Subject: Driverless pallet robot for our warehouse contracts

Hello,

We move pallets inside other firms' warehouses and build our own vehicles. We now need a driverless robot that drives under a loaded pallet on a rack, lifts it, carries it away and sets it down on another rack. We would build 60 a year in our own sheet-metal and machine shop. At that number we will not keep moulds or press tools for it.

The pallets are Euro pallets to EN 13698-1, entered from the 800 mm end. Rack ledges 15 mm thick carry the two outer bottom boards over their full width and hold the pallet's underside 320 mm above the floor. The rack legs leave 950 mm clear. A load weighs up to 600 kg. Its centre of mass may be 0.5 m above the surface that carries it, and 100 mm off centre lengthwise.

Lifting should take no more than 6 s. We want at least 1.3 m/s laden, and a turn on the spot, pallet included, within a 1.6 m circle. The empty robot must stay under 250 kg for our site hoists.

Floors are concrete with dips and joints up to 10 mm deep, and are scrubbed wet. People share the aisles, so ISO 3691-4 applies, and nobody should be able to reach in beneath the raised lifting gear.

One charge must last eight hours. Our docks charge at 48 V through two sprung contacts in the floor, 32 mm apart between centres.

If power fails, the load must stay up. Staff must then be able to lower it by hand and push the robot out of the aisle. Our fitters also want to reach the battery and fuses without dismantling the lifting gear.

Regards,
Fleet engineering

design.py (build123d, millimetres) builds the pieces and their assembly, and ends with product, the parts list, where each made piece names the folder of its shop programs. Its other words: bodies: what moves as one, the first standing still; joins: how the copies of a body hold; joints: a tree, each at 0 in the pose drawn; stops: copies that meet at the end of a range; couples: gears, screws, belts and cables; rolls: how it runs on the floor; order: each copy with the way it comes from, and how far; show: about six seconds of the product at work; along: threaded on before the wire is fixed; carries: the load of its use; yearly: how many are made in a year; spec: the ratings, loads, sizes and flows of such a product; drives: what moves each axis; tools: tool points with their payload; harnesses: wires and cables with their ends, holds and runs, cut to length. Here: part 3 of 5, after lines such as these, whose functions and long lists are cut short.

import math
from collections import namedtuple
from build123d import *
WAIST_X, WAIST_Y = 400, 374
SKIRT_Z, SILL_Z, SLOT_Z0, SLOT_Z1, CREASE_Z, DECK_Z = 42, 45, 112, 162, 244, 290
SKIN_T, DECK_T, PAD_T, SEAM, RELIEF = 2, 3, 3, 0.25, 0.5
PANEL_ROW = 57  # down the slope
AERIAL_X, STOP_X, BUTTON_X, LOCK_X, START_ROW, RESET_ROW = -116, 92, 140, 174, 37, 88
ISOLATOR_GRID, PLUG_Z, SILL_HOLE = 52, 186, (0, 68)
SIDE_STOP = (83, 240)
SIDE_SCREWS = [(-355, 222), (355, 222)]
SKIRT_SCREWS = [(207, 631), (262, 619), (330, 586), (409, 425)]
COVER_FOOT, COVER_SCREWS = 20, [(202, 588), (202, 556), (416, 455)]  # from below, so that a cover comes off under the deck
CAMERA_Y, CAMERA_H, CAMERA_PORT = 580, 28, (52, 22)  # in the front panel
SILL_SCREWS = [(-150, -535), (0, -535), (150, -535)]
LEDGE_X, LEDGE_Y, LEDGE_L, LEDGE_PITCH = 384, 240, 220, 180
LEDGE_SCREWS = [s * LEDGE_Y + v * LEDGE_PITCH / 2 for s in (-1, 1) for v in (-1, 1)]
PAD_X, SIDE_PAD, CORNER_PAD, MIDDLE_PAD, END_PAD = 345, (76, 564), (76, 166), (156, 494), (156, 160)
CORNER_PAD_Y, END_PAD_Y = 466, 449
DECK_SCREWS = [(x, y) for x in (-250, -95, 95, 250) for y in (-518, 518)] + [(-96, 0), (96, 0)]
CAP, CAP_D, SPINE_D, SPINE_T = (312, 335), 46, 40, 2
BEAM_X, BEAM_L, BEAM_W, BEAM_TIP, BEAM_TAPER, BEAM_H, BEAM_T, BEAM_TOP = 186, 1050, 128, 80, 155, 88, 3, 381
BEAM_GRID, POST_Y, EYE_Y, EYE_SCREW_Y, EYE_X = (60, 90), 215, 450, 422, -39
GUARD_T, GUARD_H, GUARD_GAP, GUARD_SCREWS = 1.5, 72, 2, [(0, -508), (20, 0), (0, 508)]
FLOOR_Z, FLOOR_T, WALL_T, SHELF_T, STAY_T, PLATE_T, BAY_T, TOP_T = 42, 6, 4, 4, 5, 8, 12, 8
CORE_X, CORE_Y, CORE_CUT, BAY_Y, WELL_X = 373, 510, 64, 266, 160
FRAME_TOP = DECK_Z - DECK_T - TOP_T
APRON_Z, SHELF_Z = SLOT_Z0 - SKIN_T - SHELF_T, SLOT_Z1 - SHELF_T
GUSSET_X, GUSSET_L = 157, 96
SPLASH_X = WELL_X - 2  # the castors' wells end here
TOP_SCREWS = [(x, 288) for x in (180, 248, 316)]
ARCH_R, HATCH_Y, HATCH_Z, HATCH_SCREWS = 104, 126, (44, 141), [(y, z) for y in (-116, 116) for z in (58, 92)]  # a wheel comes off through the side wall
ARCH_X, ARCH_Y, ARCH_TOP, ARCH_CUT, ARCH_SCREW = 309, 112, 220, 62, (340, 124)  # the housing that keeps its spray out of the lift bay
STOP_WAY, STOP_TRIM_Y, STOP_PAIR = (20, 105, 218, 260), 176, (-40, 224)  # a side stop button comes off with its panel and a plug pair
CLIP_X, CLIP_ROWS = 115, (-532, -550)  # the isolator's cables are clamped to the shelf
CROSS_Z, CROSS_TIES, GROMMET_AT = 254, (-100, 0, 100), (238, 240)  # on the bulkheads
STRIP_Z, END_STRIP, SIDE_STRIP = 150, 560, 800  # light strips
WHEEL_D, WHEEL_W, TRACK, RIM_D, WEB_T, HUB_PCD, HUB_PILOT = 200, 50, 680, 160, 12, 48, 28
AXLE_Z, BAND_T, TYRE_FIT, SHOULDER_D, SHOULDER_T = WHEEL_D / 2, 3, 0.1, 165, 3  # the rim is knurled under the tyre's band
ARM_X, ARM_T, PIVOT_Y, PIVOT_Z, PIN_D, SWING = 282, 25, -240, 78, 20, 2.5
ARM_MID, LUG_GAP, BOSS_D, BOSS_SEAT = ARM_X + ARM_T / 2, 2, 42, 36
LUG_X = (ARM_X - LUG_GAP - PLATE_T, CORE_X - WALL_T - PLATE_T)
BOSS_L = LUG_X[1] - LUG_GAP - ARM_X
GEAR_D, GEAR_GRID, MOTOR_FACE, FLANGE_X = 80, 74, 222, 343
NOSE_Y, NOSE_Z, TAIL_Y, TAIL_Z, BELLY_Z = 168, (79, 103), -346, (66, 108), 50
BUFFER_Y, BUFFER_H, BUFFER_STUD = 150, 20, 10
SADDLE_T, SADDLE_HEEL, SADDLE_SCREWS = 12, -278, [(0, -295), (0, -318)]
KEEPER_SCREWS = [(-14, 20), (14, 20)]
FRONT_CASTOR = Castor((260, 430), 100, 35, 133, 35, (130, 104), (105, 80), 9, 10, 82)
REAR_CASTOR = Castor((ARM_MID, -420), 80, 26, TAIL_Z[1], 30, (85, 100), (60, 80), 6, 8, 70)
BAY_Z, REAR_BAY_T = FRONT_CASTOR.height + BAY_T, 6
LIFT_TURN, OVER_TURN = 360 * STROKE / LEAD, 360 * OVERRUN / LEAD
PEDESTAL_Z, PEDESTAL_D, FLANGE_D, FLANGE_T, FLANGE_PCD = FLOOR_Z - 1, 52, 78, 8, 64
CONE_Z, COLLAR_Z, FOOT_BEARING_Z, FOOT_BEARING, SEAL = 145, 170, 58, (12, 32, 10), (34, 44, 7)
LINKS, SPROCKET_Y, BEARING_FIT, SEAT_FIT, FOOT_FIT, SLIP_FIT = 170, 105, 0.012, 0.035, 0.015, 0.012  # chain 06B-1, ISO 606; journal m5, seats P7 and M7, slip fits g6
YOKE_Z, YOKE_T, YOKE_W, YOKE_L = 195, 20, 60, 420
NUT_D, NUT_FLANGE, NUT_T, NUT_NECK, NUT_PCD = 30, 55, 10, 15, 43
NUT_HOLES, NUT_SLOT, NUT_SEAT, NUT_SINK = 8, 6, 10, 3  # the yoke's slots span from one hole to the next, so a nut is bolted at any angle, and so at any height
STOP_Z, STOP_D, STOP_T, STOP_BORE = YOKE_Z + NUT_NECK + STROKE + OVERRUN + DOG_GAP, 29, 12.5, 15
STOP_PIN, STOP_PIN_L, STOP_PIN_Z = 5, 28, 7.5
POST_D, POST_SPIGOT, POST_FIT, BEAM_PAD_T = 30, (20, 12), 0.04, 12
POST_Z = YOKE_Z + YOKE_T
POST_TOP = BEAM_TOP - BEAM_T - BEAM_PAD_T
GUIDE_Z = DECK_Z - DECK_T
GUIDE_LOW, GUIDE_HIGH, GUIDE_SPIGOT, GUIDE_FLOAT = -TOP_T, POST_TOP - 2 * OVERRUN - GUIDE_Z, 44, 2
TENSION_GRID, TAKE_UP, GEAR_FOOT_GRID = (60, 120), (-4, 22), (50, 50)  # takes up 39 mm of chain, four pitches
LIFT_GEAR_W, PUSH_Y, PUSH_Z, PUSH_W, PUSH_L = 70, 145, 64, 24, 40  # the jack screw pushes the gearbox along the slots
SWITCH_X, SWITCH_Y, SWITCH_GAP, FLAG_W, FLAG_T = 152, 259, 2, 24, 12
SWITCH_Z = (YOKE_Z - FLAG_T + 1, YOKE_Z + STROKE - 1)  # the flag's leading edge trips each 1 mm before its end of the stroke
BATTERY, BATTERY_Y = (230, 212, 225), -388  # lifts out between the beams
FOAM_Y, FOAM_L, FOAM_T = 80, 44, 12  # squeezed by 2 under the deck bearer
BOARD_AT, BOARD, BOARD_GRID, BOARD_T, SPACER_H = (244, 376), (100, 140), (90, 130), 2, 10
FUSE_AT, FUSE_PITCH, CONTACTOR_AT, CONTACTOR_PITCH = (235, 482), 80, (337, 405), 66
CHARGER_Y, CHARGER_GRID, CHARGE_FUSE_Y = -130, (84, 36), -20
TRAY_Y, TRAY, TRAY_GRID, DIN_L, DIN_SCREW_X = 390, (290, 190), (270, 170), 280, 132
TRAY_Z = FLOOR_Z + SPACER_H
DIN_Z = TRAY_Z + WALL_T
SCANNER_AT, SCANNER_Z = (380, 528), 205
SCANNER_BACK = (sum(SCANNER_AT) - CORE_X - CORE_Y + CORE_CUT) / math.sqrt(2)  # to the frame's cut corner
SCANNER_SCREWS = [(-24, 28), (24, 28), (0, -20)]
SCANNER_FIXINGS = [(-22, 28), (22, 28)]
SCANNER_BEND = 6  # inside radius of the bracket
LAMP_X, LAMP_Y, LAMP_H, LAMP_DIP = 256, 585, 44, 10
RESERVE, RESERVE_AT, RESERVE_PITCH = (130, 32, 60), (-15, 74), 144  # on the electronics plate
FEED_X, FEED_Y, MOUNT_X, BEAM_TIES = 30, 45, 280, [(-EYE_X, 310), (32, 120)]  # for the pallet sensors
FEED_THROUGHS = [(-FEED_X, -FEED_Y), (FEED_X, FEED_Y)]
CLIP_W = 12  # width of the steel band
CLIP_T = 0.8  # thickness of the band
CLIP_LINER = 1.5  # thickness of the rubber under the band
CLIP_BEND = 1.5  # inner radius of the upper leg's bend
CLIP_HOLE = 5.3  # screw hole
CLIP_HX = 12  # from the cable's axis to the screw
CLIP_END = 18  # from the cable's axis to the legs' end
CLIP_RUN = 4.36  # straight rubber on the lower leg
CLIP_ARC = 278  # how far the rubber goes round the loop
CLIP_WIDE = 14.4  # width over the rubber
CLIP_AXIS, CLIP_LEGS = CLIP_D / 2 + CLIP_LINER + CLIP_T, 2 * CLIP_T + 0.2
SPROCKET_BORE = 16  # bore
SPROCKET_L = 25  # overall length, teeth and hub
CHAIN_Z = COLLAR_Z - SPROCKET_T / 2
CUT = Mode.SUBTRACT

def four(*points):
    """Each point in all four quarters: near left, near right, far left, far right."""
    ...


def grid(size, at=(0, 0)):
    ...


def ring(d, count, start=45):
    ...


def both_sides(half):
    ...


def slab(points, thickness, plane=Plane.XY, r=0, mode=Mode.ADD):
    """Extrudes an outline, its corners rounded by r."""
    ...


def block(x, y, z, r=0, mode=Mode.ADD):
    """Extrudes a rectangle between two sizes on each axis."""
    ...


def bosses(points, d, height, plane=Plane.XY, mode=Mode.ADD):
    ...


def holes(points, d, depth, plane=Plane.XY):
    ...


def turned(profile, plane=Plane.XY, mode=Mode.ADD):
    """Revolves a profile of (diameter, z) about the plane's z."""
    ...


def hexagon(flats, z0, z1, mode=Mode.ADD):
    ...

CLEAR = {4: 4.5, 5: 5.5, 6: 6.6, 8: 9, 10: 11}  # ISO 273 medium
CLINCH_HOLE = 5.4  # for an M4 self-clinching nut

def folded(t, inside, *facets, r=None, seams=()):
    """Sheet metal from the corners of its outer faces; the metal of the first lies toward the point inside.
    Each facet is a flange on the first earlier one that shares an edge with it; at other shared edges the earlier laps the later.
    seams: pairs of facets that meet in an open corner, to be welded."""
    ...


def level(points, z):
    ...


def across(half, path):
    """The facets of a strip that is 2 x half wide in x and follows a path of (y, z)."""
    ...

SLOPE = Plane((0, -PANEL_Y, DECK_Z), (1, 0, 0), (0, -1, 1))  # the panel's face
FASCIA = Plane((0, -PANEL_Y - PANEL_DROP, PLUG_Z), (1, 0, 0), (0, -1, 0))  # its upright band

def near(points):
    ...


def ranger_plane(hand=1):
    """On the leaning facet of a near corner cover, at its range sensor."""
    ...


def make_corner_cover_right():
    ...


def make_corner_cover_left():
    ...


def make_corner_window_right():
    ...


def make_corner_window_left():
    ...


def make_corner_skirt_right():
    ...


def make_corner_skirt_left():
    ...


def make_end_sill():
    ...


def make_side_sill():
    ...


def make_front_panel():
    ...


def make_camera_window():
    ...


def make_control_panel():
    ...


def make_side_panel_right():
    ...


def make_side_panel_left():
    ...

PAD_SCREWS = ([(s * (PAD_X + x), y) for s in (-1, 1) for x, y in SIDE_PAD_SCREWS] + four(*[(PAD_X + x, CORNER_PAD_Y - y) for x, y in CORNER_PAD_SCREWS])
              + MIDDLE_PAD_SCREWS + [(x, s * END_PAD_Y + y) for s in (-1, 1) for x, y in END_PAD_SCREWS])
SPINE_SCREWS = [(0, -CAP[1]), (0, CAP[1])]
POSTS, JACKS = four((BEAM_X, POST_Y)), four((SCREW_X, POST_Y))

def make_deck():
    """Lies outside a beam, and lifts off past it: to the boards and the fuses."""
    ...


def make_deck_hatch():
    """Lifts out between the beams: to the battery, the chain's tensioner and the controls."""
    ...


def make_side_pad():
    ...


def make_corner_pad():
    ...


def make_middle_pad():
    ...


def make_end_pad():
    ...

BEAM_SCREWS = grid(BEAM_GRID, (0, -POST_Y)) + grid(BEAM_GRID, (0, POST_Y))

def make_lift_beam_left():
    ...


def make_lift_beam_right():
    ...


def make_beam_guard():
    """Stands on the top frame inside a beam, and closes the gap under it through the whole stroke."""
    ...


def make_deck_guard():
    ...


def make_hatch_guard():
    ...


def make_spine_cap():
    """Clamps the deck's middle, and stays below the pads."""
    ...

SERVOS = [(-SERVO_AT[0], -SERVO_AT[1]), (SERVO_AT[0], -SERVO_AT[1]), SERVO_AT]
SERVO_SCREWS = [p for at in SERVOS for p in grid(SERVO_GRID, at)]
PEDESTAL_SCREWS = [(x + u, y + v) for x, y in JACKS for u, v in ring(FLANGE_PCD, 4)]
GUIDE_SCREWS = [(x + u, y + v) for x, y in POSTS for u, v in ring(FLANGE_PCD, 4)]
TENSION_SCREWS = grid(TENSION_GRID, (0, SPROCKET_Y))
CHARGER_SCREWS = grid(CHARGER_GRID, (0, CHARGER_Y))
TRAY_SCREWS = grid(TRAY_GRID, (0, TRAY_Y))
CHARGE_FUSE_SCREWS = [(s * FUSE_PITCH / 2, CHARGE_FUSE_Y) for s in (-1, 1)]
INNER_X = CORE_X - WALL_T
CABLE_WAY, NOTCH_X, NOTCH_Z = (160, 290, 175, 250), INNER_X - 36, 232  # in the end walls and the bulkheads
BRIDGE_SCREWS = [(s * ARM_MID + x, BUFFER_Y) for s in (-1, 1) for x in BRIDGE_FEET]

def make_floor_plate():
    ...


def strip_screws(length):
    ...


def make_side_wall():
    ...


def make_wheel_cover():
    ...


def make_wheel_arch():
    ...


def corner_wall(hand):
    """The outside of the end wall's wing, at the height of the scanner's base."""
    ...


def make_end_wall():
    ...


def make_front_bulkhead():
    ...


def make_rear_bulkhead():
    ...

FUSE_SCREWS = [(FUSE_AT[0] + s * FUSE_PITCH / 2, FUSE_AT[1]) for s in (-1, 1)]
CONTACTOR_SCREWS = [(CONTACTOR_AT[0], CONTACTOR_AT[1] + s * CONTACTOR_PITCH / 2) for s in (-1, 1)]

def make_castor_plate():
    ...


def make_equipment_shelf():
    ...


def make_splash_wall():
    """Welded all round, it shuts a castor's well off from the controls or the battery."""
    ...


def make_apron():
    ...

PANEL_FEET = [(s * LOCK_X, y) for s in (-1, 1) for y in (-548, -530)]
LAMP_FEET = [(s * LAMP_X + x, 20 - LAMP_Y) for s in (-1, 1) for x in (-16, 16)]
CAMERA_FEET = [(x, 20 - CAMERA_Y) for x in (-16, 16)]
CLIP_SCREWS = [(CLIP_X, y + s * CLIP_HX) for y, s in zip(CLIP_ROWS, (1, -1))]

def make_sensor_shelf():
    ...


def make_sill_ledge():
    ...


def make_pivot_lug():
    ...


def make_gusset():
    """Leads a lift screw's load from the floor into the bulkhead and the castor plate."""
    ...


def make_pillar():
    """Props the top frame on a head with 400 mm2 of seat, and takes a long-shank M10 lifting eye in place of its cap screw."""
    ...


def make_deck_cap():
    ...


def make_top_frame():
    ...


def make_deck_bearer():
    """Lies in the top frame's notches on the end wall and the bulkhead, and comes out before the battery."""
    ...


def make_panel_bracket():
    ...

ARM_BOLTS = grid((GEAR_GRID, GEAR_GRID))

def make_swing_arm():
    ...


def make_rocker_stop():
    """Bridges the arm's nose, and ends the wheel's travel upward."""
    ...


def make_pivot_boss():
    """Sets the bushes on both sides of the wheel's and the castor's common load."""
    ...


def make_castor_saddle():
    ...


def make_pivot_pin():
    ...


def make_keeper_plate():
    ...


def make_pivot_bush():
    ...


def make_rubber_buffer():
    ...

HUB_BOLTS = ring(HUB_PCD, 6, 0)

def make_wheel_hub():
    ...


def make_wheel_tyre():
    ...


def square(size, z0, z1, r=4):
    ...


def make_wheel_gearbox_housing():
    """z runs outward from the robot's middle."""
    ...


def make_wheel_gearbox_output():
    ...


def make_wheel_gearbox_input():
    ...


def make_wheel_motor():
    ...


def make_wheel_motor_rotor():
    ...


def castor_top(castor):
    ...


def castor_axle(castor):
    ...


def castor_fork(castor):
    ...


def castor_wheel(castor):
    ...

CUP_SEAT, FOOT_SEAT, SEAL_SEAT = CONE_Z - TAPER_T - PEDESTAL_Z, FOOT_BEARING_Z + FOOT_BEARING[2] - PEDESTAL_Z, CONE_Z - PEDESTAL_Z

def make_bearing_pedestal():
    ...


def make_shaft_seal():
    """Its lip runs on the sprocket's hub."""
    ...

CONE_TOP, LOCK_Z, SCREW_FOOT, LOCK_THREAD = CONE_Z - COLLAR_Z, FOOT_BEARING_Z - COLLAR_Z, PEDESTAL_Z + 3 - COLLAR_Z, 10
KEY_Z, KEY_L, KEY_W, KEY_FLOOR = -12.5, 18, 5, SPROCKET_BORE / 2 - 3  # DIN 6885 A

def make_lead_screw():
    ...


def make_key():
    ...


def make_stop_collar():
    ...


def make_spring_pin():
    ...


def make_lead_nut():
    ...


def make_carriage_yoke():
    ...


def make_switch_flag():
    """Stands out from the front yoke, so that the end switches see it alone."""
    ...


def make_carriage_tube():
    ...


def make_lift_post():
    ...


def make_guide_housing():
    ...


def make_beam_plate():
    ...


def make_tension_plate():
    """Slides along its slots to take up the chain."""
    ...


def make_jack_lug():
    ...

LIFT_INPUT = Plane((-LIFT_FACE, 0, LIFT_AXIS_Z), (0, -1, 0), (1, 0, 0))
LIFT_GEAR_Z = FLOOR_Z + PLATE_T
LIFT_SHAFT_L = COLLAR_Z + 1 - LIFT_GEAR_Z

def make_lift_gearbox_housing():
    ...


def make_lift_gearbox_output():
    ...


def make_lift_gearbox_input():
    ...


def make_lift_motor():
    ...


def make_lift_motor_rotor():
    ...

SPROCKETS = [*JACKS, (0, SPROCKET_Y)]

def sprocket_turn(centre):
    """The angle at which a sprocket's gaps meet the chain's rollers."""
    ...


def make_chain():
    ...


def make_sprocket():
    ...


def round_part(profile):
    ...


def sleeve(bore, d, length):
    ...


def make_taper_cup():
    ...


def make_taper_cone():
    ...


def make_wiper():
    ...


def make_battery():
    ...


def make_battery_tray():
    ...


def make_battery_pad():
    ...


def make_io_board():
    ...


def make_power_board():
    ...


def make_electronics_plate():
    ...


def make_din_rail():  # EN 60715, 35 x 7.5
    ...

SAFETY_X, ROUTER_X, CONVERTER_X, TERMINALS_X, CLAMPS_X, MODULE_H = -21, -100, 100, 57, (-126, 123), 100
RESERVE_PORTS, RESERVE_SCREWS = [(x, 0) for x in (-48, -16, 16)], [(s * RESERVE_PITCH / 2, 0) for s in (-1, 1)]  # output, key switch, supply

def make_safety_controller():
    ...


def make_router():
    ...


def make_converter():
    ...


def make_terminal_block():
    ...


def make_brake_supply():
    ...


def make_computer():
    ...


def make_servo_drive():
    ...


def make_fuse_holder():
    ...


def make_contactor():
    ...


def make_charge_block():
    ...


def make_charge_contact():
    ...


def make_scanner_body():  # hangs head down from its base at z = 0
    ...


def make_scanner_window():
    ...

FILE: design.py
def make_scanner_bracket():
    with BuildPart() as bracket:
        folded(WALL_T, (0, 0, 1), *across(33, [(-30, 0), (SCANNER_BACK, 0), (SCANNER_BACK, 38)]), r=SCANNER_BEND)
        holes(SCANNER_SCREWS, CLEAR[5], WALL_T)
        holes(SCANNER_FIXINGS, 5, WALL_T, Plane.XZ.offset(-SCANNER_BACK))
    return bracket.part


DIP = math.radians(LAMP_DIP)
LAMP_SCREWS = [(-15, 0), (15, 0)]


def optics_face(height):
    return Plane((0, -height * math.tan(DIP), height), (1, 0, 0), (0, -math.cos(DIP), -math.sin(DIP)))


def optics_stand(height):
    folded(SKIN_T, (0, 0, 1), *across(24, [(28, 0), (0, 0), (-(height + 14) * math.tan(DIP), height + 14)]))
    holes([(-16, 20), (16, 20)], CLEAR[4], SKIN_T)
    holes(LAMP_SCREWS, CLEAR[4], -SKIN_T, optics_face(height))
    holes([(0, 0)], 16, -SKIN_T, optics_face(height))


def make_optics_bracket():
    with BuildPart() as bracket:
        optics_stand(LAMP_H)
    return bracket.part


def make_camera_bracket():
    with BuildPart() as bracket:
        optics_stand(CAMERA_H)
    return bracket.part


def make_spot_lamp():
    with BuildPart() as lamp:
        turned([(0, 0), (40, 0), (40, 16), (44, 18), (44, 28), (38, 28), (24, 31), (0, 32)])
        holes(LAMP_SCREWS, 4, 9)
    return lamp.part


def make_camera():
    with BuildPart() as camera:
        block((-24, 24), (-16, 16), (0, 22), 5)
        bosses([(-12, 0), (12, 0)], 16, 28)
        holes(LAMP_SCREWS, 4, 9)
    return camera.part


def make_range_sensor():
    with BuildPart() as sensor:
        square(27, 0, 2, 2)
        bosses([(0, 0)], 12, -18)
    return sensor.part


def make_pallet_sensor():
    """With the mounting arm that it is sold with."""
    reach = EYE_Y - EYE_SCREW_Y
    with BuildPart() as sensor:
        slab([(8, -reach - 7), (8, reach + 7), (-8, reach + 7), (EYE_X + 3, 12), (EYE_X + 3, -12), (-8, -reach - 7)], -6)
        block((EYE_X - 6, EYE_X + 6), (-12, 12), (-15, -1), 2)
        holes([(0, -reach), (0, reach)], 4, -6)
    return sensor.part


def make_lift_switch():
    return round_part([(0, 0), (12, 0), (12, -40), (8, -43), (0, -43)])


def make_stop_body():
    return round_part([(0, -13), (22, -13), (22, 0.5), (29.5, 0.5), (29.5, 10), (27.5, 11), (0, 11)])


def make_stop_head():
    with BuildPart() as head:
        bosses([(0, 0)], 40, 13, Plane.XY.offset(17))
        fillet(head.edges().group_by(Axis.Z)[-1], 7)
        fillet(head.edges().group_by(Axis.Z)[0], 1.5)
        bosses([(0, 0)], 22, 6, Plane.XY.offset(11))
    return head.part


def make_contact_block():
    with BuildPart() as contacts:
        square(29.5, -19, -13, 2)
        for x in (-5, 5):
            block((x - 4.85, x + 4.85), (-15, 15), (-42, -19))
    return contacts.part


def make_reset_bezel():
    return round_part([(0, -13), (22, -13), (22, 0), (29, 0), (29, 5), (26, 8), (23, 8), (23, 3), (0, 3)])


def make_reset_cap():
    return round_part([(0, 3), (22.6, 3), (22.6, 8), (20, 9), (0, 9)])


def make_release_lock():  # its key is with the service staff
    with BuildPart() as lock:
        turned([(0, -13), (22, -13), (22, 0), (30, 0), (30, 6), (27, 9), (19, 9), (19, 18), (17, 19), (0, 19)])
        block((-1.1, 1.1), (-4.5, 4.5), (6, 19), mode=CUT)
    return lock.part


def make_start_button():
    return round_part([(0, -30), (16, -30), (16, -18), (19, -18), (19, 0), (22, 0), (22, 1), (19, 2.5), (14, 2.5), (14, 1), (13, 1), (13, 3), (0, 3)])


def make_aerial():
    return round_part([(0, -14), (19, -14), (19, 0), (76, 0), (76, 6), (72, 9), (65, 9), (61, 23), (56, 26), (0, 27)])


def make_isolator_body():
    with BuildPart() as body:
        square(66, 0, 7, 6)
        bosses([(0, 0)], 52, -28)
        bosses([(0, -13), (0, 13)], 6, -40)
        holes(grid((ISOLATOR_GRID, ISOLATOR_GRID)), CLEAR[4], 7)
        add([make_isolator_ring(), make_isolator_knob()], mode=CUT)
    return body.part


def make_isolator_ring():
    return round_part([(44, 3), (57, 3), (57, 5), (54, 5), (54, 7), (52, 12), (44, 12)])


def make_isolator_knob():
    with BuildPart() as knob:
        turned([(0, 7), (43, 7), (43, 14), (38, 18), (0, 19)])
        square(8, -4, 7, 1)
        square(14, -8, -4, 1)
        slab(both_sides([(21, 12), (19, 32)]), 11, Plane.YZ.offset(-5.5), 4)
    return knob.part


def light_strip(length):
    with BuildPart() as strip:
        block((-length / 2, length / 2), (-7, 7), (0, 4), 2)
        block((16 - length / 2, length / 2 - 16), (-7, 7), (0, 6), 2)
        holes([(x, 0) for x, z in strip_screws(length)], 5.5, 4)
    return strip.part


def make_hole_plug():
    return round_part([(0, 1.5), (16, 1.2), (19, 0), (16, 0), (16, -2), (17, -2.3), (15, -6), (13.5, -6), (13.5, 0), (0, 0)])


def make_grommet():
    return round_part([(19, -2), (27, -2), (27, 0), (24, 0), (24, WALL_T), (27, WALL_T), (23, WALL_T + 3), (19, WALL_T + 3)])


def edge_trim(length):
    with BuildPart() as trim:
        slab(both_sides([(WALL_T / 2, 0), (WALL_T / 2, -8), (WALL_T / 2 + 1.5, -8), (WALL_T / 2 + 1.5, 0.5), (WALL_T / 2 + 0.5, 1.5)]), length, Plane.YZ.offset(-length / 2))
    return trim.part


def make_feed_through():
    return round_part([(0, -18), (8, -18), (8, -15), (12, -15), (12, 0), (16, 0), (16, 4), (10, 4), (10, 6), (0, 6)])


def make_tie_mount():
    with BuildPart() as mount:
        square(19, -1.5, 0, 2)
        square(8, -4.5, -1.5, 1)
        block((-5, 5), (-2, 2), (-3.2, -1.5), mode=CUT)
    return mount.part


def make_clip_band():
    r, b = CLIP_AXIS - CLIP_T / 2, CLIP_BEND + CLIP_T / 2  # to the middle of the band: the loop, the upper leg's bend
    upper = CLIP_LEGS - CLIP_T / 2
    fall = math.asin((CLIP_AXIS - upper - b) / (r + b))
    knee, deg = (r + b) * math.cos(fall), math.degrees(fall)
    with BuildPart() as band:
        with BuildLine(Plane.XZ) as path:
            Line((CLIP_END, CLIP_T / 2), (0, CLIP_T / 2))
            CenterArc((0, CLIP_AXIS), r, -90, -270 - deg)
            CenterArc((knee, upper + b), b, 180 - deg, 90 + deg)
            Line((knee, upper), (CLIP_END, upper))
        with BuildSketch(Plane(origin=(CLIP_END, 0, CLIP_T / 2), x_dir=(0, 1, 0), z_dir=(-1, 0, 0))):
            Rectangle(CLIP_W, CLIP_T)
        sweep(path=path.line)
        holes([(CLIP_HX, 0)], CLIP_HOLE, CLIP_LEGS)
        fillet(band.edges().filter_by(Axis.Z).group_by(Axis.X)[-1], 0.4 * CLIP_W)  # the legs' rounded ends
    return band.part


def make_clip_liner():
    with BuildPart() as liner:
        with BuildSketch(Plane.YZ) as channel:  # a channel that grips the band's edges
            with Locations((0, CLIP_LINER / 2)):
                Rectangle(CLIP_WIDE, CLIP_LINER + 2 * CLIP_T)
            with Locations((0, CLIP_T / 2)):
                Rectangle(CLIP_W + 0.1, CLIP_T + 0.1, mode=CUT)
            with Locations((0, -0.5)):
                Rectangle(CLIP_W - 4, 1.2, mode=CUT)
        extrude(amount=CLIP_RUN)
        revolve(channel.sketch, axis=Axis((0, 0, CLIP_AXIS), (0, 1, 0)), revolution_arc=CLIP_ARC)
        split(bisect_by=Plane.XY)  # the screw presses the lips flat on the face below
    return liner.part


# ---------------------------------------------------------------- Standard fasteners
SOCKET = {4: 2.5, 5: 3, 6: 4, 8: 5, 10: 6}


def screw(standard, d, length):
    with BuildPart() as part:
        shank = [(d, 0.1 * d - length), (0.8 * d, -length), (0, -length)]
        if standard == "ISO4762":
            head = {4: 7, 5: 8.5, 6: 10, 8: 13, 10: 16}[d]
            turned([(0, d), (head - 0.2 * d, d), (head, 0.9 * d), (head, 0), (d, 0), *shank])
            hexagon({4: 3, 5: 4, 6: 5, 8: 6, 10: 8}[d], 0.45 * d, d, CUT)
        elif standard == "ISO7380":
            head = {4: 7.6, 5: 9.5, 6: 10.5, 8: 14}[d]
            with BuildSketch(Plane.XZ):
                with BuildLine():
                    crown, rim = (0.4 * d, 0.55 * d), (head / 2, 0.08 * d)
                    Polyline(rim, (head / 2, 0), (d / 2, 0), *[(a / 2, z) for a, z in shank], (0, crown[1]), crown)
                    RadiusArc(crown, rim, 0.6 * head)
                make_face()
            revolve(axis=Axis.Z)
            hexagon(SOCKET[d], 0.2 * d, d, CUT)
        elif standard == "ISO10642":
            turned([(0, 0), (2.24 * d, 0), (d, -0.62 * d), *shank])
            hexagon(SOCKET[d], -0.44 * d, 0, CUT)
        else:
            turned([(0, 0), (d, 0), *shank])
            hexagon({6: 10, 8: 13, 10: 16}[d], 0, {6: 4, 8: 5.3, 10: 6.4}[d])
    return part.part


def nut(d, flats, height):
    with BuildPart() as part:
        hexagon(flats, 0, height)
        holes([(0, 0)], d, height)
    return part.part


def make_lock_nut():
    with BuildPart() as part:
        hexagon(16, 0, 8.4)
        turned([(0, 8.4), (15, 8.4), (15, 10.3), (12.8, 11.4), (0, 11.4)])
        holes([(0, 0)], LOCK_THREAD, 11.4)
    return part.part


def make_clinch_nut():
    return round_part([(4, -0.9), (CLINCH_HOLE, -0.9), (CLINCH_HOLE, 0), (7.9, 0), (7.9, 2), (4, 2)])


def make_weld_nut():
    with BuildPart() as part:
        hexagon(14, 0, 5.6)
        bosses([(0, 0)], 10.4, -0.9)
        holes([(0, 0)], 8, 6.5, Plane.XY.offset(-0.9))
    return part.part


def standoff(d, flats, length, stud):
    with BuildPart() as part:
        hexagon(flats, 0, length)
        bosses([(0, 0)], d, -stud)
        holes([(0, 0)], d, -2 * d, Plane.XY.offset(length))
    return part.part


# ---------------------------------------------------------------- Places
def at(x, y, z, way=(0, 0, 1)):
    return Plane((x, y, z), z_dir=way).location


def on(place, points, z=0):
    return [place * Pos(x, y, z) for x, y in points]


HERE, HALF_TURN, OVER = Location(), Rot(0, 0, 180), Rot(180, 0, 0)
ENDS, SIDES, HANDS = [HERE, HALF_TURN], [Rot(0, 0, -90), Rot(0, 0, 90)], (-1, 1)
SIDE_NAMES = ((1, -1, "left"), (2, 1, "right"))
AXLES = [Plane((0, 0, AXLE_Z), (0, 1, 0), (s, 0, 0)).location for s in HANDS]
PIVOTS = [Plane((s * CORE_X, PIVOT_Y, PIVOT_Z), (0, 0, s), (-s, 0, 0)).location for s in HANDS]
SADDLES = [Pos(s * ARM_MID, 0, TAIL_Z[1]) for s in HANDS]
REAR_CASTORS, FRONT_CASTORS = [[Pos(s * c.at[0], c.at[1], c.height) for s in HANDS] for c in (REAR_CASTOR, FRONT_CASTOR)]
GUARDS = [end * Pos(BEAM_X, 0, GUIDE_Z) for end in ENDS[::-1]]
SPINDLES = [Pos(*centre) * Rot(0, 0, sprocket_turn(centre)) for centre in SPROCKETS]
LIFT_GEAR = Pos(0, SPROCKET_Y, LIFT_GEAR_Z)
LIFT_MOTOR = LIFT_GEAR * LIFT_INPUT.location
PANELS = [end * SLOPE.location for end in ENDS]
STOPS = [p * Pos(STOP_X, -PANEL_ROW) for p in PANELS] + [Plane((s * WAIST_X, *SIDE_STOP), (0, 0, 1), (s, 0, 0)).location for s in HANDS]
AERIALS = [p * Pos(AERIAL_X, -PANEL_ROW) for p in PANELS]
ISOLATOR, START, RESET = on(PANELS[0], [(0, -PANEL_ROW), (BUTTON_X, -START_ROW), (BUTTON_X, -RESET_ROW)])
RELEASE = HALF_TURN * RESET
RANGERS = [end * ranger_plane(s).location for end in ENDS for s in HANDS]
COVER_FIXINGS = [end * Pos(s * x, -y, SLOT_Z1) for end in ENDS for s in HANDS for x, y in COVER_SCREWS]
SCANNERS = [end * Pos(-SCANNER_AT[0], -SCANNER_AT[1], SCANNER_Z) * Rot(0, 0, -45) for end in ENDS]
OPTICS = [end * Pos(s * LAMP_X, -LAMP_Y, SLOT_Z1) for end in ENDS for s in HANDS]
LOOKOUT = HALF_TURN * Pos(0, -CAMERA_Y, SLOT_Z1)
LENSES = [p * optics_face(LAMP_H).location for p in OPTICS] + [LOOKOUT * optics_face(CAMERA_H).location]
STRIPS = [turn * Pos(0, -wall, STRIP_Z) * Rot(90, 0, 0) for turns, wall in ((ENDS, CORE_Y), (SIDES, CORE_X)) for turn in turns]
BOARDS = [p * Pos(0, 0, BAY_Z + SPACER_H) for p in (HALF_TURN * Pos(*BOARD_AT), Pos(*BOARD_AT), Pos(BOARD_AT[0], -BOARD_AT[1]))]
COMPUTER = Pos(-BOARD_AT[0], BOARD_AT[1], BAY_Z)
FUSE, CONTACTOR = on(HERE, near([FUSE_AT, CONTACTOR_AT]), BAY_Z)
CHARGE_FUSE = Pos(0, CHARGE_FUSE_Y, FLOOR_Z)
DRIVES = [Pos(x, y, FLOOR_Z) * Rot(0, 0, 180 * (x < 0)) for x, y in SERVOS]
SWITCHES = [at(SWITCH_X, BAY_Y, z, (0, -1, 0)) for z in SWITCH_Z]
PACK = Pos(0, BATTERY_Y, FLOOR_Z + SKIN_T)
SAFETY, ROUTER, CONVERTER, TERMINALS = on(HERE, [(x, TRAY_Y) for x in (SAFETY_X, ROUTER_X, CONVERTER_X, TERMINALS_X)], DIN_Z)
BRAKE_SUPPLY = Pos(0, TRAY_Y, DIN_Z) * Pos(*RESERVE_AT)
EYES = [Pos(BEAM_X, s * EYE_Y, BEAM_TOP - BEAM_T) for s in HANDS]
BEAM_MOUNTS = [Pos(BEAM_X + s * x, s * y, BEAM_TOP - BEAM_T) for x, y in BEAM_TIES for s in HANDS]
FRAME_MOUNT = Pos(MOUNT_X, 0, FRAME_TOP) * SIDES[1]
PANEL_MOUNTS = [Plane((s * (WAIST_X - SKIN_T), 0, STOP_PAIR[1]), (0, 0, 1), (s, 0, 0)).location for s in HANDS]
COUPLERS = on(Pos(BEAM_X, 0), FEED_THROUGHS, GUIDE_Z)
UPRIGHT_EDGES = [*level(four((NOTCH_X, BAY_Y + WALL_T / 2)), NOTCH_Z + 20), (CABLE_WAY[0], WALL_T / 2 - CORE_Y, CABLE_WAY[2] + 25)]  # that cables pass
TRIMS = [Plane(p, (0, 0, 1), (p[0], 0, 0)).location for p in UPRIGHT_EDGES] + [Pos(s * (CORE_X - WALL_T / 2), STOP_TRIM_Y, CABLE_WAY[3]) * SIDES[1] * OVER for s in HANDS]
CLIPS = [Pos(CLIP_X, y, SLOT_Z1) * side for y, side in zip(CLIP_ROWS, SIDES[::-1])]


def plate_across(s, x, thickness, y=0, z=0):
    """Stands a flat piece on side s, from x outward."""
    return Pos(x if s > 0 else -x - thickness, y, z)


def quarters(z, thickness):
    """A flat piece of the far right quarter, turned or laid on its back into all four."""
    return [Pos(0, 0, z) * HALF_TURN, Pos(0, 0, z + thickness) * OVER, Pos(0, 0, z + thickness) * Rot(0, 180, 0), Pos(0, 0, z)]


def twin_wheels(castor, places):
    return [p * at(s * (castor.tread / 2 + 8), *castor_axle(castor), (1, 0, 0)) for p in places for s in HANDS]


def copies(piece, places):
    return [place * piece for place in places]


if __name__ == "__main__":
    button_4x8, button_5x10, cap_4x8, cap_5x12, cap_5x20 = screw("ISO7380", 4, 8), screw("ISO7380", 5, 10), screw("ISO4762", 4, 8), screw("ISO4762", 5, 12), screw("ISO4762", 5, 20)
    cap_5x16, cap_4x10, cap_8x25, sunk_5x16, sunk_4x12, sunk_10x30 = screw("ISO4762", 5, 16), screw("ISO4762", 4, 10), screw("ISO4762", 8, 25), screw("ISO10642", 5, 16), screw("ISO10642", 4, 12), screw("ISO10642", 10, 30)
    button_4x6, button_5x8, SIDEWAYS = screw("ISO7380", 4, 6), screw("ISO7380", 5, 8), Plane.YZ.location
    assembly = Compound(children=[
        Pos(0, 0, FLOOR_Z) * make_floor_plate(),  # Floor plate-1
        *copies(make_side_wall(), [plate_across(s, INNER_X, WALL_T) for s in HANDS]),  # Side wall
        *copies(make_end_wall(), ENDS),  # End wall
        HALF_TURN * make_rear_bulkhead(),  # Rear bulkhead-1
        HERE * make_front_bulkhead(),  # Front bulkhead-1
        *copies(make_equipment_shelf(), quarters(BAY_Z - REAR_BAY_T, REAR_BAY_T)[:2]),  # Equipment shelf
        *copies(make_castor_plate(), quarters(BAY_Z - BAY_T, BAY_T)[2:]),  # Castor plate
        *copies(make_splash_wall(), [ENDS[sy < 0] * plate_across(sx * sy, SPLASH_X - SKIN_T, SKIN_T) for sx, sy in four((1, 1))]),  # Splash wall
        *copies(make_apron(), ENDS),  # Apron
        *copies(make_sensor_shelf(), ENDS),  # Sensor shelf
        *copies(make_sill_ledge(), [side * Pos(s * LEDGE_Y, 0, APRON_Z) for side in SIDES for s in HANDS]),  # Sill ledge
        *copies(make_pivot_lug(), [plate_across(s, x, PLATE_T, PIVOT_Y, PIVOT_Z) * SIDEWAYS for s in HANDS for x in LUG_X]),  # Pivot lug
        *copies(make_gusset(), [end * plate_across(s, GUSSET_X, PLATE_T) for end in ENDS[::-1] for s in HANDS]),  # Gusset
        *copies(make_pillar(), on(HERE, four(CAP), BAY_Z)),  # Pillar
        Pos(0, BATTERY_Y, FLOOR_Z) * make_battery_tray(),  # Battery tray-1
        Pos(0, 0, FRAME_TOP) * make_top_frame(),  # Top frame-1
        *copies(sunk_4x12, on(HERE, four(*TOP_SCREWS), GUIDE_Z)),  # Top frame screw
        Pos(0, 0, FRAME_TOP) * make_deck_bearer(),  # Deck bearer-1
        *copies(make_wheel_cover(), [plate_across(s, CORE_X, SKIN_T) * SIDEWAYS for s in HANDS]),  # Wheel cover
        *copies(button_4x6, [at(s * (CORE_X + SKIN_T), y, z, (s, 0, 0)) for s in HANDS for y, z in HATCH_SCREWS]),  # Wheel cover screw
        *copies(make_wheel_arch(), ENDS[::-1]),  # Wheel arch
        *copies(button_4x8, on(HERE, sorted(four(ARCH_SCREW)), FLOOR_Z + SKIN_T)),  # Arch screw

        *copies(castor_top(FRONT_CASTOR), FRONT_CASTORS),  # Castor top
        *copies(castor_fork(FRONT_CASTOR), FRONT_CASTORS),  # Castor fork
        *copies(castor_wheel(FRONT_CASTOR), twin_wheels(FRONT_CASTOR, FRONT_CASTORS)),  # Castor wheel
        *copies(screw("ISO4017", 10, 20), [q * OVER for p in FRONT_CASTORS for q in on(p, grid(FRONT_CASTOR.grid), -FRONT_CASTOR.plate_t)]),  # Castor bolt
        *copies(castor_top(REAR_CASTOR), REAR_CASTORS),  # Rear castor top
        *copies(castor_fork(REAR_CASTOR), REAR_CASTORS),  # Rear castor fork
        *copies(castor_wheel(REAR_CASTOR), twin_wheels(REAR_CASTOR, REAR_CASTORS)),  # Rear castor wheel
        *copies(screw("ISO4017", 8, 16), [q * OVER for p in REAR_CASTORS for q in on(p, grid(REAR_CASTOR.grid), -REAR_CASTOR.plate_t)]),  # Rear castor bolt
        *copies(make_castor_saddle(), SADDLES),  # Castor saddle
        *copies(screw("ISO4762", 10, 55), [q * OVER for p in SADDLES for q in on(p, SADDLE_SCREWS, TAIL_Z[0] - TAIL_Z[1])]),  # Saddle screw

        *copies(make_swing_arm(), [plate_across(s, ARM_X, ARM_T, 0, AXLE_Z) * SIDEWAYS for s in HANDS]),  # Swing arm
        *copies(make_pivot_boss(), [at(s * ARM_X, PIVOT_Y, PIVOT_Z, (s, 0, 0)) for s in HANDS]),  # Pivot boss
        *copies(make_pivot_bush(), [at(s * x, PIVOT_Y, PIVOT_Z, (s * way, 0, 0)) for s in HANDS for x, way in ((ARM_X, -1), (ARM_X + BOSS_L, 1))]),  # Pivot bush
        *copies(make_pivot_pin(), PIVOTS),  # Pivot pin
        *copies(make_keeper_plate(), [p * Pos(0, 0, -WALL_T) for p in PIVOTS]),  # Keeper plate
        *copies(cap_5x16, [q * OVER for p in PIVOTS for q in on(p, KEEPER_SCREWS, -WALL_T)]),  # Keeper screw
        *copies(make_rubber_buffer(), [Pos(s * ARM_MID, BUFFER_Y, z) * turn for s in HANDS for z, turn in zip(NOSE_Z, (OVER, HERE))]),  # Rubber buffer
        *copies(make_rocker_stop(), [Pos(s * ARM_MID, BUFFER_Y, FLOOR_Z) for s in HANDS]),  # Rocker stop
        *copies(screw("ISO7380", 8, 20), [p * OVER for p in on(HERE, BRIDGE_SCREWS, FLOOR_Z - FLOOR_T)]),  # Rocker stop screw
        *copies(make_wheel_gearbox_housing(), AXLES),  # Wheel gearbox housing
        *copies(make_wheel_gearbox_output(), AXLES),  # Wheel gearbox output
        *copies(make_wheel_gearbox_input(), [p * Pos(0, 0, MOTOR_FACE) for p in AXLES]),  # Wheel gearbox input
        *copies(screw("ISO4762", 8, 35), [q for p in AXLES for q in on(p, ARM_BOLTS, ARM_X + ARM_T)]),  # Gearbox screw
        *copies(make_wheel_motor(), [p * Pos(0, 0, MOTOR_FACE) for p in AXLES]),  # Wheel motor
        *copies(make_wheel_motor_rotor(), [p * Pos(0, 0, MOTOR_FACE) for p in AXLES]),  # Wheel motor rotor
        *copies(cap_5x20, [q * OVER for p in (*[a * Pos(0, 0, MOTOR_FACE) for a in AXLES], LIFT_MOTOR) for q in on(p, ring(70 if p is LIFT_MOTOR else 90, 4), -10)]),  # Motor screw
        *copies(make_wheel_hub(), [p * Pos(0, 0, TRACK / 2) for p in AXLES]),  # Wheel hub
        *copies(make_wheel_tyre(), [p * Pos(0, 0, TRACK / 2) for p in AXLES]),  # Wheel tyre
        *copies(sleeve(RIM_D, RIM_D + 2 * BAND_T, WHEEL_W), [p * Pos(0, 0, (TRACK - WHEEL_W) / 2) for p in AXLES]),  # Tyre band
        *copies(cap_8x25, [q for p in AXLES for q in on(p, HUB_BOLTS, FLANGE_X + WEB_T)]),  # Hub screw

        *copies(make_bearing_pedestal(), on(HERE, JACKS, PEDESTAL_Z)),  # Bearing pedestal
        *copies(cap_5x16, on(HERE, PEDESTAL_SCREWS, PEDESTAL_Z + FLANGE_T)),  # Pedestal screw

        *copies(make_taper_cup(), on(HERE, JACKS, PEDESTAL_Z + CUP_SEAT)),  # Taper bearing cup
        *copies(make_taper_cone(), on(HERE, JACKS, PEDESTAL_Z + CUP_SEAT)),  # Taper bearing cone
        *copies(sleeve(18.5, *FOOT_BEARING[1:]), on(HERE, JACKS, FOOT_BEARING_Z)),  # Foot bearing outer ring
        *copies(sleeve(FOOT_BEARING[0], 18.4, FOOT_BEARING[2]), on(HERE, JACKS, FOOT_BEARING_Z)),  # Foot bearing inner ring
        *copies(make_lock_nut(), [p * OVER for p in on(HERE, JACKS, FOOT_BEARING_Z)]),  # Bearing nut
        *copies(make_shaft_seal(), on(HERE, JACKS, CONE_Z)),  # Shaft seal
        *copies(make_lead_screw(), [p * Pos(0, 0, COLLAR_Z) for p in SPINDLES[:4]]),  # Lead screw
        *copies(make_stop_collar(), [p * Pos(0, 0, STOP_Z) * Rot(0, 0, (LIFT_TURN + OVER_TURN) % 360) for p in SPINDLES[:4]]),  # Stop collar
        *copies(make_spring_pin(), [p * Pos(0, 0, STOP_Z + STOP_PIN_Z) for p in SPINDLES[:4]]),  # Collar pin
        *copies(make_key(), [p * Pos(0, 0, COLLAR_Z) for p in SPINDLES[:4]]),  # Parallel key
        *copies(make_sprocket(), [p * Pos(0, 0, CHAIN_Z) * OVER for p in SPINDLES]),  # Sprocket
        *copies(round_part([(0, -2), (2.5, -2), (2.5, 0), (5, 0), (5, -5.3), (3.5, -6), (0, -6)]), [p * Rot(0, 0, turn) * at(tip + 6, 0, CHAIN_Z - SPROCKET_L / 2, (1, 0, 0)) for turn, tip in ((0, KEY_FLOOR + KEY_W), (-90, SPROCKET_BORE / 2)) for p in SPINDLES]),  # Set screw
        Pos(0, 0, CHAIN_Z) * make_chain(),  # Chain-1
        LIFT_GEAR * OVER * make_tension_plate(),  # Tension plate-1
        *copies(sunk_5x16, [q * OVER for q in on(LIFT_GEAR, grid(GEAR_FOOT_GRID), -PLATE_T)]),  # Gearbox foot screw
        *copies(sleeve(5.3, 10, 1), on(HERE, TENSION_SCREWS, LIFT_GEAR_Z)),  # Tension plate washer
        *copies(cap_5x16, on(HERE, TENSION_SCREWS, LIFT_GEAR_Z + 1)),  # Tension plate screw
        Pos(0, PUSH_Y) * make_jack_lug(),  # Jack lug-1
        at(0, SPROCKET_Y + LIFT_GEAR_W / 2 + PUSH_L, PUSH_Z, (0, 1, 0)) * screw("ISO4017", 6, PUSH_L),  # Jack screw-1
        at(0, PUSH_Y + PLATE_T, PUSH_Z, (0, 1, 0)) * nut(6, 10, 5.2),  # Jack nut-1
        SPINDLES[4] * Pos(0, 0, LIFT_GEAR_Z + LIFT_SHAFT_L) * screw("ISO4017", 6, 12),  # Winding screw-1
        LIFT_GEAR * make_lift_gearbox_housing(),  # Lift gearbox housing-1
        SPINDLES[4] * Pos(0, 0, LIFT_GEAR_Z) * make_lift_gearbox_output(),  # Lift gearbox output-1
        LIFT_MOTOR * make_lift_gearbox_input(),  # Lift gearbox input-1
        LIFT_MOTOR * make_lift_motor(),  # Lift motor-1
        LIFT_MOTOR * make_lift_motor_rotor(),  # Lift motor rotor-1
        *copies(make_lead_nut(), [p * Pos(0, 0, YOKE_Z) for p in SPINDLES[:4]]),  # Lead nut
        *copies(make_carriage_yoke(), [Pos(0, s * POST_Y, YOKE_Z) for s in HANDS]),  # Carriage yoke
        *copies(make_carriage_tube(), [Pos(s * BEAM_X, 0, YOKE_Z + YOKE_T / 2) for s in HANDS]),  # Carriage tube
        Pos(SWITCH_X, 0, YOKE_Z - FLAG_T) * make_switch_flag(),  # Switch flag-1
        *copies(screw("ISO7380", 5, 25), [q for p in SPINDLES[:4] for q in on(p, ring(NUT_PCD, 4), POST_Z - NUT_SINK)]),  # Yoke screw
        *copies(make_lift_post(), on(HERE, POSTS, POST_Z)),  # Lift post
        *copies(screw("ISO4762", 10, 25), [p * OVER for p in on(HERE, POSTS, YOKE_Z)]),  # Post screw
        *copies(make_guide_housing(), on(HERE, POSTS, GUIDE_Z)),  # Guide housing
        *copies(sleeve(POST_D, 34, 20), [p for z in (GUIDE_LOW + 1, GUIDE_HIGH - 29) for p in on(HERE, POSTS, GUIDE_Z + z)]),  # Guide bush
        *copies(make_wiper(), on(HERE, POSTS, GUIDE_Z + GUIDE_HIGH - 8)),  # Wiper
        *copies(sleeve(5.3, 10, 1), on(HERE, GUIDE_SCREWS, GUIDE_Z + FLANGE_T)),  # Guide washer
        *copies(cap_5x16, on(HERE, GUIDE_SCREWS, GUIDE_Z + FLANGE_T + 1)),  # Guide screw
        *copies(make_beam_guard(), GUARDS),  # Beam guard
        *copies(button_5x8, [q for p in GUARDS for q in on(p, GUARD_SCREWS, GUARD_T)]),  # Guard screw
        *copies(make_beam_plate(), on(HERE, POSTS, POST_TOP)),  # Beam plate
        *copies(sunk_10x30, on(HERE, POSTS, POST_TOP + BEAM_PAD_T)),  # Beam plate screw
        Pos(-BEAM_X, 0, BEAM_TOP) * make_lift_beam_left(),  # Lift beam left-1
        Pos(BEAM_X, 0, BEAM_TOP) * make_lift_beam_right(),  # Lift beam right-1
        *copies(sunk_4x12, [q for s in HANDS for q in on(Pos(s * BEAM_X, 0), BEAM_SCREWS, BEAM_TOP)] + [Pos(x, s * EYE_SCREW_Y, BEAM_TOP) for x in (BEAM_X, -BEAM_X) for s in HANDS]),  # Beam screw
        *copies(nut(4, 7, 5), [Pos(-BEAM_X, s * EYE_SCREW_Y, BEAM_TOP - BEAM_T) * OVER for s in HANDS]),  # Beam nut
        *copies(make_pallet_sensor(), EYES),  # Pallet sensor
        *copies(make_lift_switch(), [p * Pos(0, 0, BAY_Y - SWITCH_Y) for p in SWITCHES]),  # Inductive sensor
        *copies(nut(12, 17, 4), [p * q for q in (HERE, Pos(0, 0, -WALL_T) * OVER) for p in SWITCHES] + [p * Pos(0, 0, -SKIN_T) * OVER for p in RANGERS] + [p * Pos(0, 0, -TOP_T) * OVER for p in COUPLERS]),  # Sensor nut

        *copies(make_deck(), [end * Pos(0, 0, GUIDE_Z) for end in ENDS]),  # Deck
        Pos(0, 0, GUIDE_Z) * make_deck_hatch(),  # Deck hatch-1
        *copies(make_deck_guard(), [end * Pos(0, 0, DECK_Z) for end in ENDS]),  # Deck guard
        *copies(make_hatch_guard(), [end * Pos(0, 0, DECK_Z) for end in ENDS]),  # Hatch guard
        *copies(button_5x10, on(HERE, DECK_SCREWS + PAD_SCREWS, DECK_Z)),  # Deck screw
        *copies(screw("ISO7380", 8, 16), [p * Pos(s * LOCK_X, -PANEL_ROW, 1.6) for p in PANELS for s in HANDS]),  # Panel screw
        *copies(sleeve(8.4, 16, 1.6), [p * Pos(s * LOCK_X, -PANEL_ROW) for p in PANELS for s in HANDS]),  # Panel washer
        *copies(make_spine_cap(), on(HERE, SPINE_SCREWS, DECK_Z)),  # Spine cap
        *copies(screw("ISO10642", 8, 16), on(HERE, SPINE_SCREWS, DECK_Z + SPINE_T)),  # Spine screw
        *copies(make_deck_cap(), on(HERE, four(CAP), GUIDE_Z)),  # Deck cap
        *copies(sunk_10x30, on(HERE, four(CAP), GUIDE_Z + 4)),  # Cap screw
        *copies(make_side_pad(), [end * Pos(PAD_X, 0, DECK_Z) for end in ENDS]),  # Side pad
        *copies(make_corner_pad(), [p * Pos(PAD_X, CORNER_PAD_Y, PAD_T) * OVER for p in quarters(DECK_Z, PAD_T)]),  # Corner pad
        Pos(0, 0, DECK_Z) * make_middle_pad(),  # Middle pad-1
        *copies(make_end_pad(), [end * Pos(0, -END_PAD_Y, DECK_Z) for end in ENDS]),  # End pad
        at(-GROMMET_AT[0], -BAY_Y, GROMMET_AT[1], (0, -1, 0)) * make_grommet(),  # Grommet-1
        *copies(edge_trim(110), [end * Pos(s * sum(CABLE_WAY[:2]) / 2, WALL_T / 2 - CORE_Y, CABLE_WAY[2]) for end in ENDS for s in HANDS]),  # Window trim
        *copies(edge_trim(34), TRIMS),  # Notch trim
        *copies(make_clip_band(), CLIPS),  # Cable clip band
        *copies(make_clip_liner(), CLIPS),  # Cable clip liner
        *copies(button_5x8, on(HERE, CLIP_SCREWS, SLOT_Z1 + CLIP_LEGS)),  # Cable clip screw
        *copies(make_feed_through(), COUPLERS),  # Feed-through
        *copies(make_tie_mount(), [*BEAM_MOUNTS, FRAME_MOUNT, *PANEL_MOUNTS]),  # Tie mount
        *copies(make_corner_cover_left(), ENDS),  # Corner cover left
        *copies(make_corner_cover_right(), ENDS),  # Corner cover right
        HERE * make_corner_window_left(),  # Corner window left-1
        HERE * make_corner_window_right(),  # Corner window right-1
        HALF_TURN * make_corner_window_left(),  # Lamp window left-1
        HALF_TURN * make_corner_window_right(),  # Lamp window right-1
        *copies(make_range_sensor(), RANGERS),  # Range sensor
        *copies(make_clinch_nut(), [p * Pos(0, 0, SKIN_T) for p in COVER_FIXINGS]),  # Clinch nut
        *copies(screw("ISO7380", 4, 10), [p * Pos(0, 0, -SHELF_T) * OVER for p in COVER_FIXINGS]),  # Cover screw
        *copies(make_corner_skirt_left(), ENDS),  # Corner skirt left
        *copies(make_corner_skirt_right(), ENDS),  # Corner skirt right
        *copies(make_end_sill(), ENDS),  # End sill
        *copies(make_side_sill(), SIDES),  # Side sill
        *copies(button_4x6, on(HERE, four(*SKIRT_SCREWS) + SILL_SCREWS + near(SILL_SCREWS) + [(s * LEDGE_X, y) for s in HANDS for y in LEDGE_SCREWS], SLOT_Z0)),  # Skirt screw
        SIDES[0] * make_side_panel_left(),  # Side panel left-1
        SIDES[1] * make_side_panel_right(),  # Side panel right-1
        *copies(standoff(4, 8, WAIST_X - SKIN_T - CORE_X, 6), [at(s * CORE_X, y, z, (s, 0, 0)) for s in HANDS for y, z in SIDE_SCREWS]),  # Panel standoff
        *copies(button_4x8, [at(s * WAIST_X, y, z, (s, 0, 0)) for s in HANDS for y, z in SIDE_SCREWS]),  # Side panel screw
        HERE * make_control_panel(),  # Control panel-1
        HALF_TURN * make_front_panel(),  # Front panel-1
        HALF_TURN * FASCIA.offset(-2 * SKIN_T).location * make_camera_window(),  # Camera window-1
        *copies(make_hole_plug(), [at(s * WAIST_X, *SILL_HOLE, (s, 0, 0)) for s in HANDS] + [FASCIA.location]),  # Hole plug
        *copies(make_panel_bracket(), [end * Pos(s * LOCK_X, 0) for end in ENDS for s in HANDS]),  # Panel bracket
        *copies(make_weld_nut(), [p * Pos(s * LOCK_X, -PANEL_ROW, -SKIN_T - STAY_T) * OVER for p in PANELS for s in HANDS]),  # Weld nut
        *copies(screw("ISO7380", 4, 10), [q for end in ENDS for q in on(end, PANEL_FEET, SLOT_Z1 + STAY_T)]),  # Panel bracket screw
        *copies(button_4x6, [q for end in ENDS for q in on(end, LAMP_FEET, SLOT_Z1 + SKIN_T)] + on(HALF_TURN, CAMERA_FEET, SLOT_Z1 + SKIN_T)),  # Shelf screw

        *copies(make_stop_body(), STOPS),  # Emergency stop body
        *copies(make_stop_head(), STOPS),  # Emergency stop head
        *copies(make_contact_block(), STOPS),  # Emergency stop contacts
        *copies(sleeve(22.3, 52, 0.5), STOPS),  # Yellow disc
        *copies(nut(22, 26, 6), [p * Pos(0, 0, -SKIN_T) * OVER for p in (*STOPS, RESET, RELEASE)]),  # Fixing nut
        RESET * make_reset_bezel(),  # Reset button bezel-1
        RESET * make_reset_cap(),  # Reset button cap-1
        RESET * make_contact_block(),  # Reset button contacts-1
        RELEASE * make_release_lock(),  # Release switch lock-1
        RELEASE * make_contact_block(),  # Release switch contacts-1
        START * make_start_button(),  # Start button-1
        *copies(make_aerial(), AERIALS),  # Antenna
        *copies(nut(19, 22, 3), [p * Pos(0, 0, -SKIN_T) * OVER for p in (*AERIALS, START)]),  # Panel nut
        ISOLATOR * make_isolator_body(),  # Isolator body-1
        ISOLATOR * make_isolator_ring(),  # Isolator ring-1
        ISOLATOR * make_isolator_knob(),  # Isolator knob-1
        *copies(screw("ISO7380", 4, 16), on(ISOLATOR, grid((ISOLATOR_GRID, ISOLATOR_GRID)), 7)),  # Isolator screw
        *copies(nut(4, 7, 5), [p * OVER for p in on(ISOLATOR, grid((ISOLATOR_GRID, ISOLATOR_GRID)), -SKIN_T)]),  # Isolator nut
        *copies(make_scanner_body(), SCANNERS),  # Safety scanner body
        *copies(make_scanner_window(), SCANNERS),  # Safety scanner window
        *copies(make_scanner_bracket(), SCANNERS),  # Scanner bracket
        *copies(cap_5x12, [q for p in SCANNERS for q in on(p, SCANNER_SCREWS, WALL_T)]),  # Scanner screw
        *copies(cap_4x8, [q for end in ENDS for q in on(end * corner_wall(-1).location, SCANNER_FIXINGS, WALL_T)]),  # Scanner bracket screw
        *copies(make_optics_bracket(), OPTICS),  # Optics bracket
        LOOKOUT * make_camera_bracket(),  # Camera bracket-1
        *copies(make_camera(), LENSES[:2] + LENSES[4:]),  # Depth camera
        *copies(make_spot_lamp(), LENSES[2:4]),  # Blue spot lamp
        *copies(button_4x8, [q * OVER for p in LENSES for q in on(p, LAMP_SCREWS, -SKIN_T)]),  # Optics screw
        *copies(light_strip(END_STRIP), STRIPS[:2]),  # End light strip
        *copies(light_strip(SIDE_STRIP), STRIPS[2:]),  # Side light strip
        *copies(button_4x8, [p * Pos(x, 0, 4) for p, length in zip(STRIPS, (END_STRIP, END_STRIP, SIDE_STRIP, SIDE_STRIP)) for x, z in strip_screws(length)]),  # Strip screw

        PACK * make_battery(),  # Battery-1
        *copies(make_battery_pad(), [Pos(0, BATTERY_Y + s * FOAM_Y, FRAME_TOP - FOAM_T) for s in HANDS]),  # Battery pad
        Pos(0, CHARGER_Y, FLOOR_Z) * make_charge_block(),  # Charging block-1
        *copies(make_charge_contact(), [Pos(s * 16, CHARGER_Y, FLOOR_Z) for s in HANDS]),  # Charging contact
        *copies(cap_5x16, on(HERE, CHARGER_SCREWS, FLOOR_Z + 8)),  # Charging block screw
        FUSE * make_fuse_holder(),  # Main fuse-1
        CHARGE_FUSE * make_fuse_holder(),  # Charge fuse-1
        CONTACTOR * make_contactor(),  # Contactor-1
        *copies(make_servo_drive(), DRIVES),  # Servo drive
        COMPUTER * make_computer(),  # Computer-1
        *copies(cap_4x10, on(HERE, SERVO_SCREWS, FLOOR_Z + 4) + on(HERE, near(FUSE_SCREWS + CONTACTOR_SCREWS), BAY_Z + 4) + on(COMPUTER, grid(BOARD_GRID), 3) + on(HERE, CHARGE_FUSE_SCREWS, FLOOR_Z + 4)),  # Unit screw
        *copies(make_io_board(), BOARDS[:2]),  # IO board
        BOARDS[2] * make_power_board(),  # Power board-1
        *copies(standoff(4, 7, SPACER_H, 6), [q for p in BOARDS for q in on(p, grid(BOARD_GRID), -SPACER_H)] + on(HERE, TRAY_SCREWS, FLOOR_Z)),  # Board standoff
        *copies(button_4x8, [q for p in BOARDS for q in on(p, grid(BOARD_GRID), BOARD_T)]),  # Board screw
        Pos(0, TRAY_Y, TRAY_Z) * make_electronics_plate(),  # Electronics plate-1
        *copies(cap_4x10, on(HERE, TRAY_SCREWS, DIN_Z)),  # Plate screw
        Pos(0, TRAY_Y, DIN_Z) * make_din_rail(),  # DIN rail-1
        *copies(button_4x6, [Pos(s * DIN_SCREW_X, TRAY_Y, DIN_Z + 1) for s in HANDS]),  # Rail screw
        SAFETY * make_safety_controller(),  # Safety controller-1
        ROUTER * make_router(),  # Wireless router-1
        CONVERTER * make_converter(),  # DC converter-1
        TERMINALS * make_terminal_block(),  # Terminal block-1
        BRAKE_SUPPLY * make_brake_supply(),  # Brake supply-1
        *copies(cap_4x8, on(BRAKE_SUPPLY, RESERVE_SCREWS, 3)),  # Brake supply screw
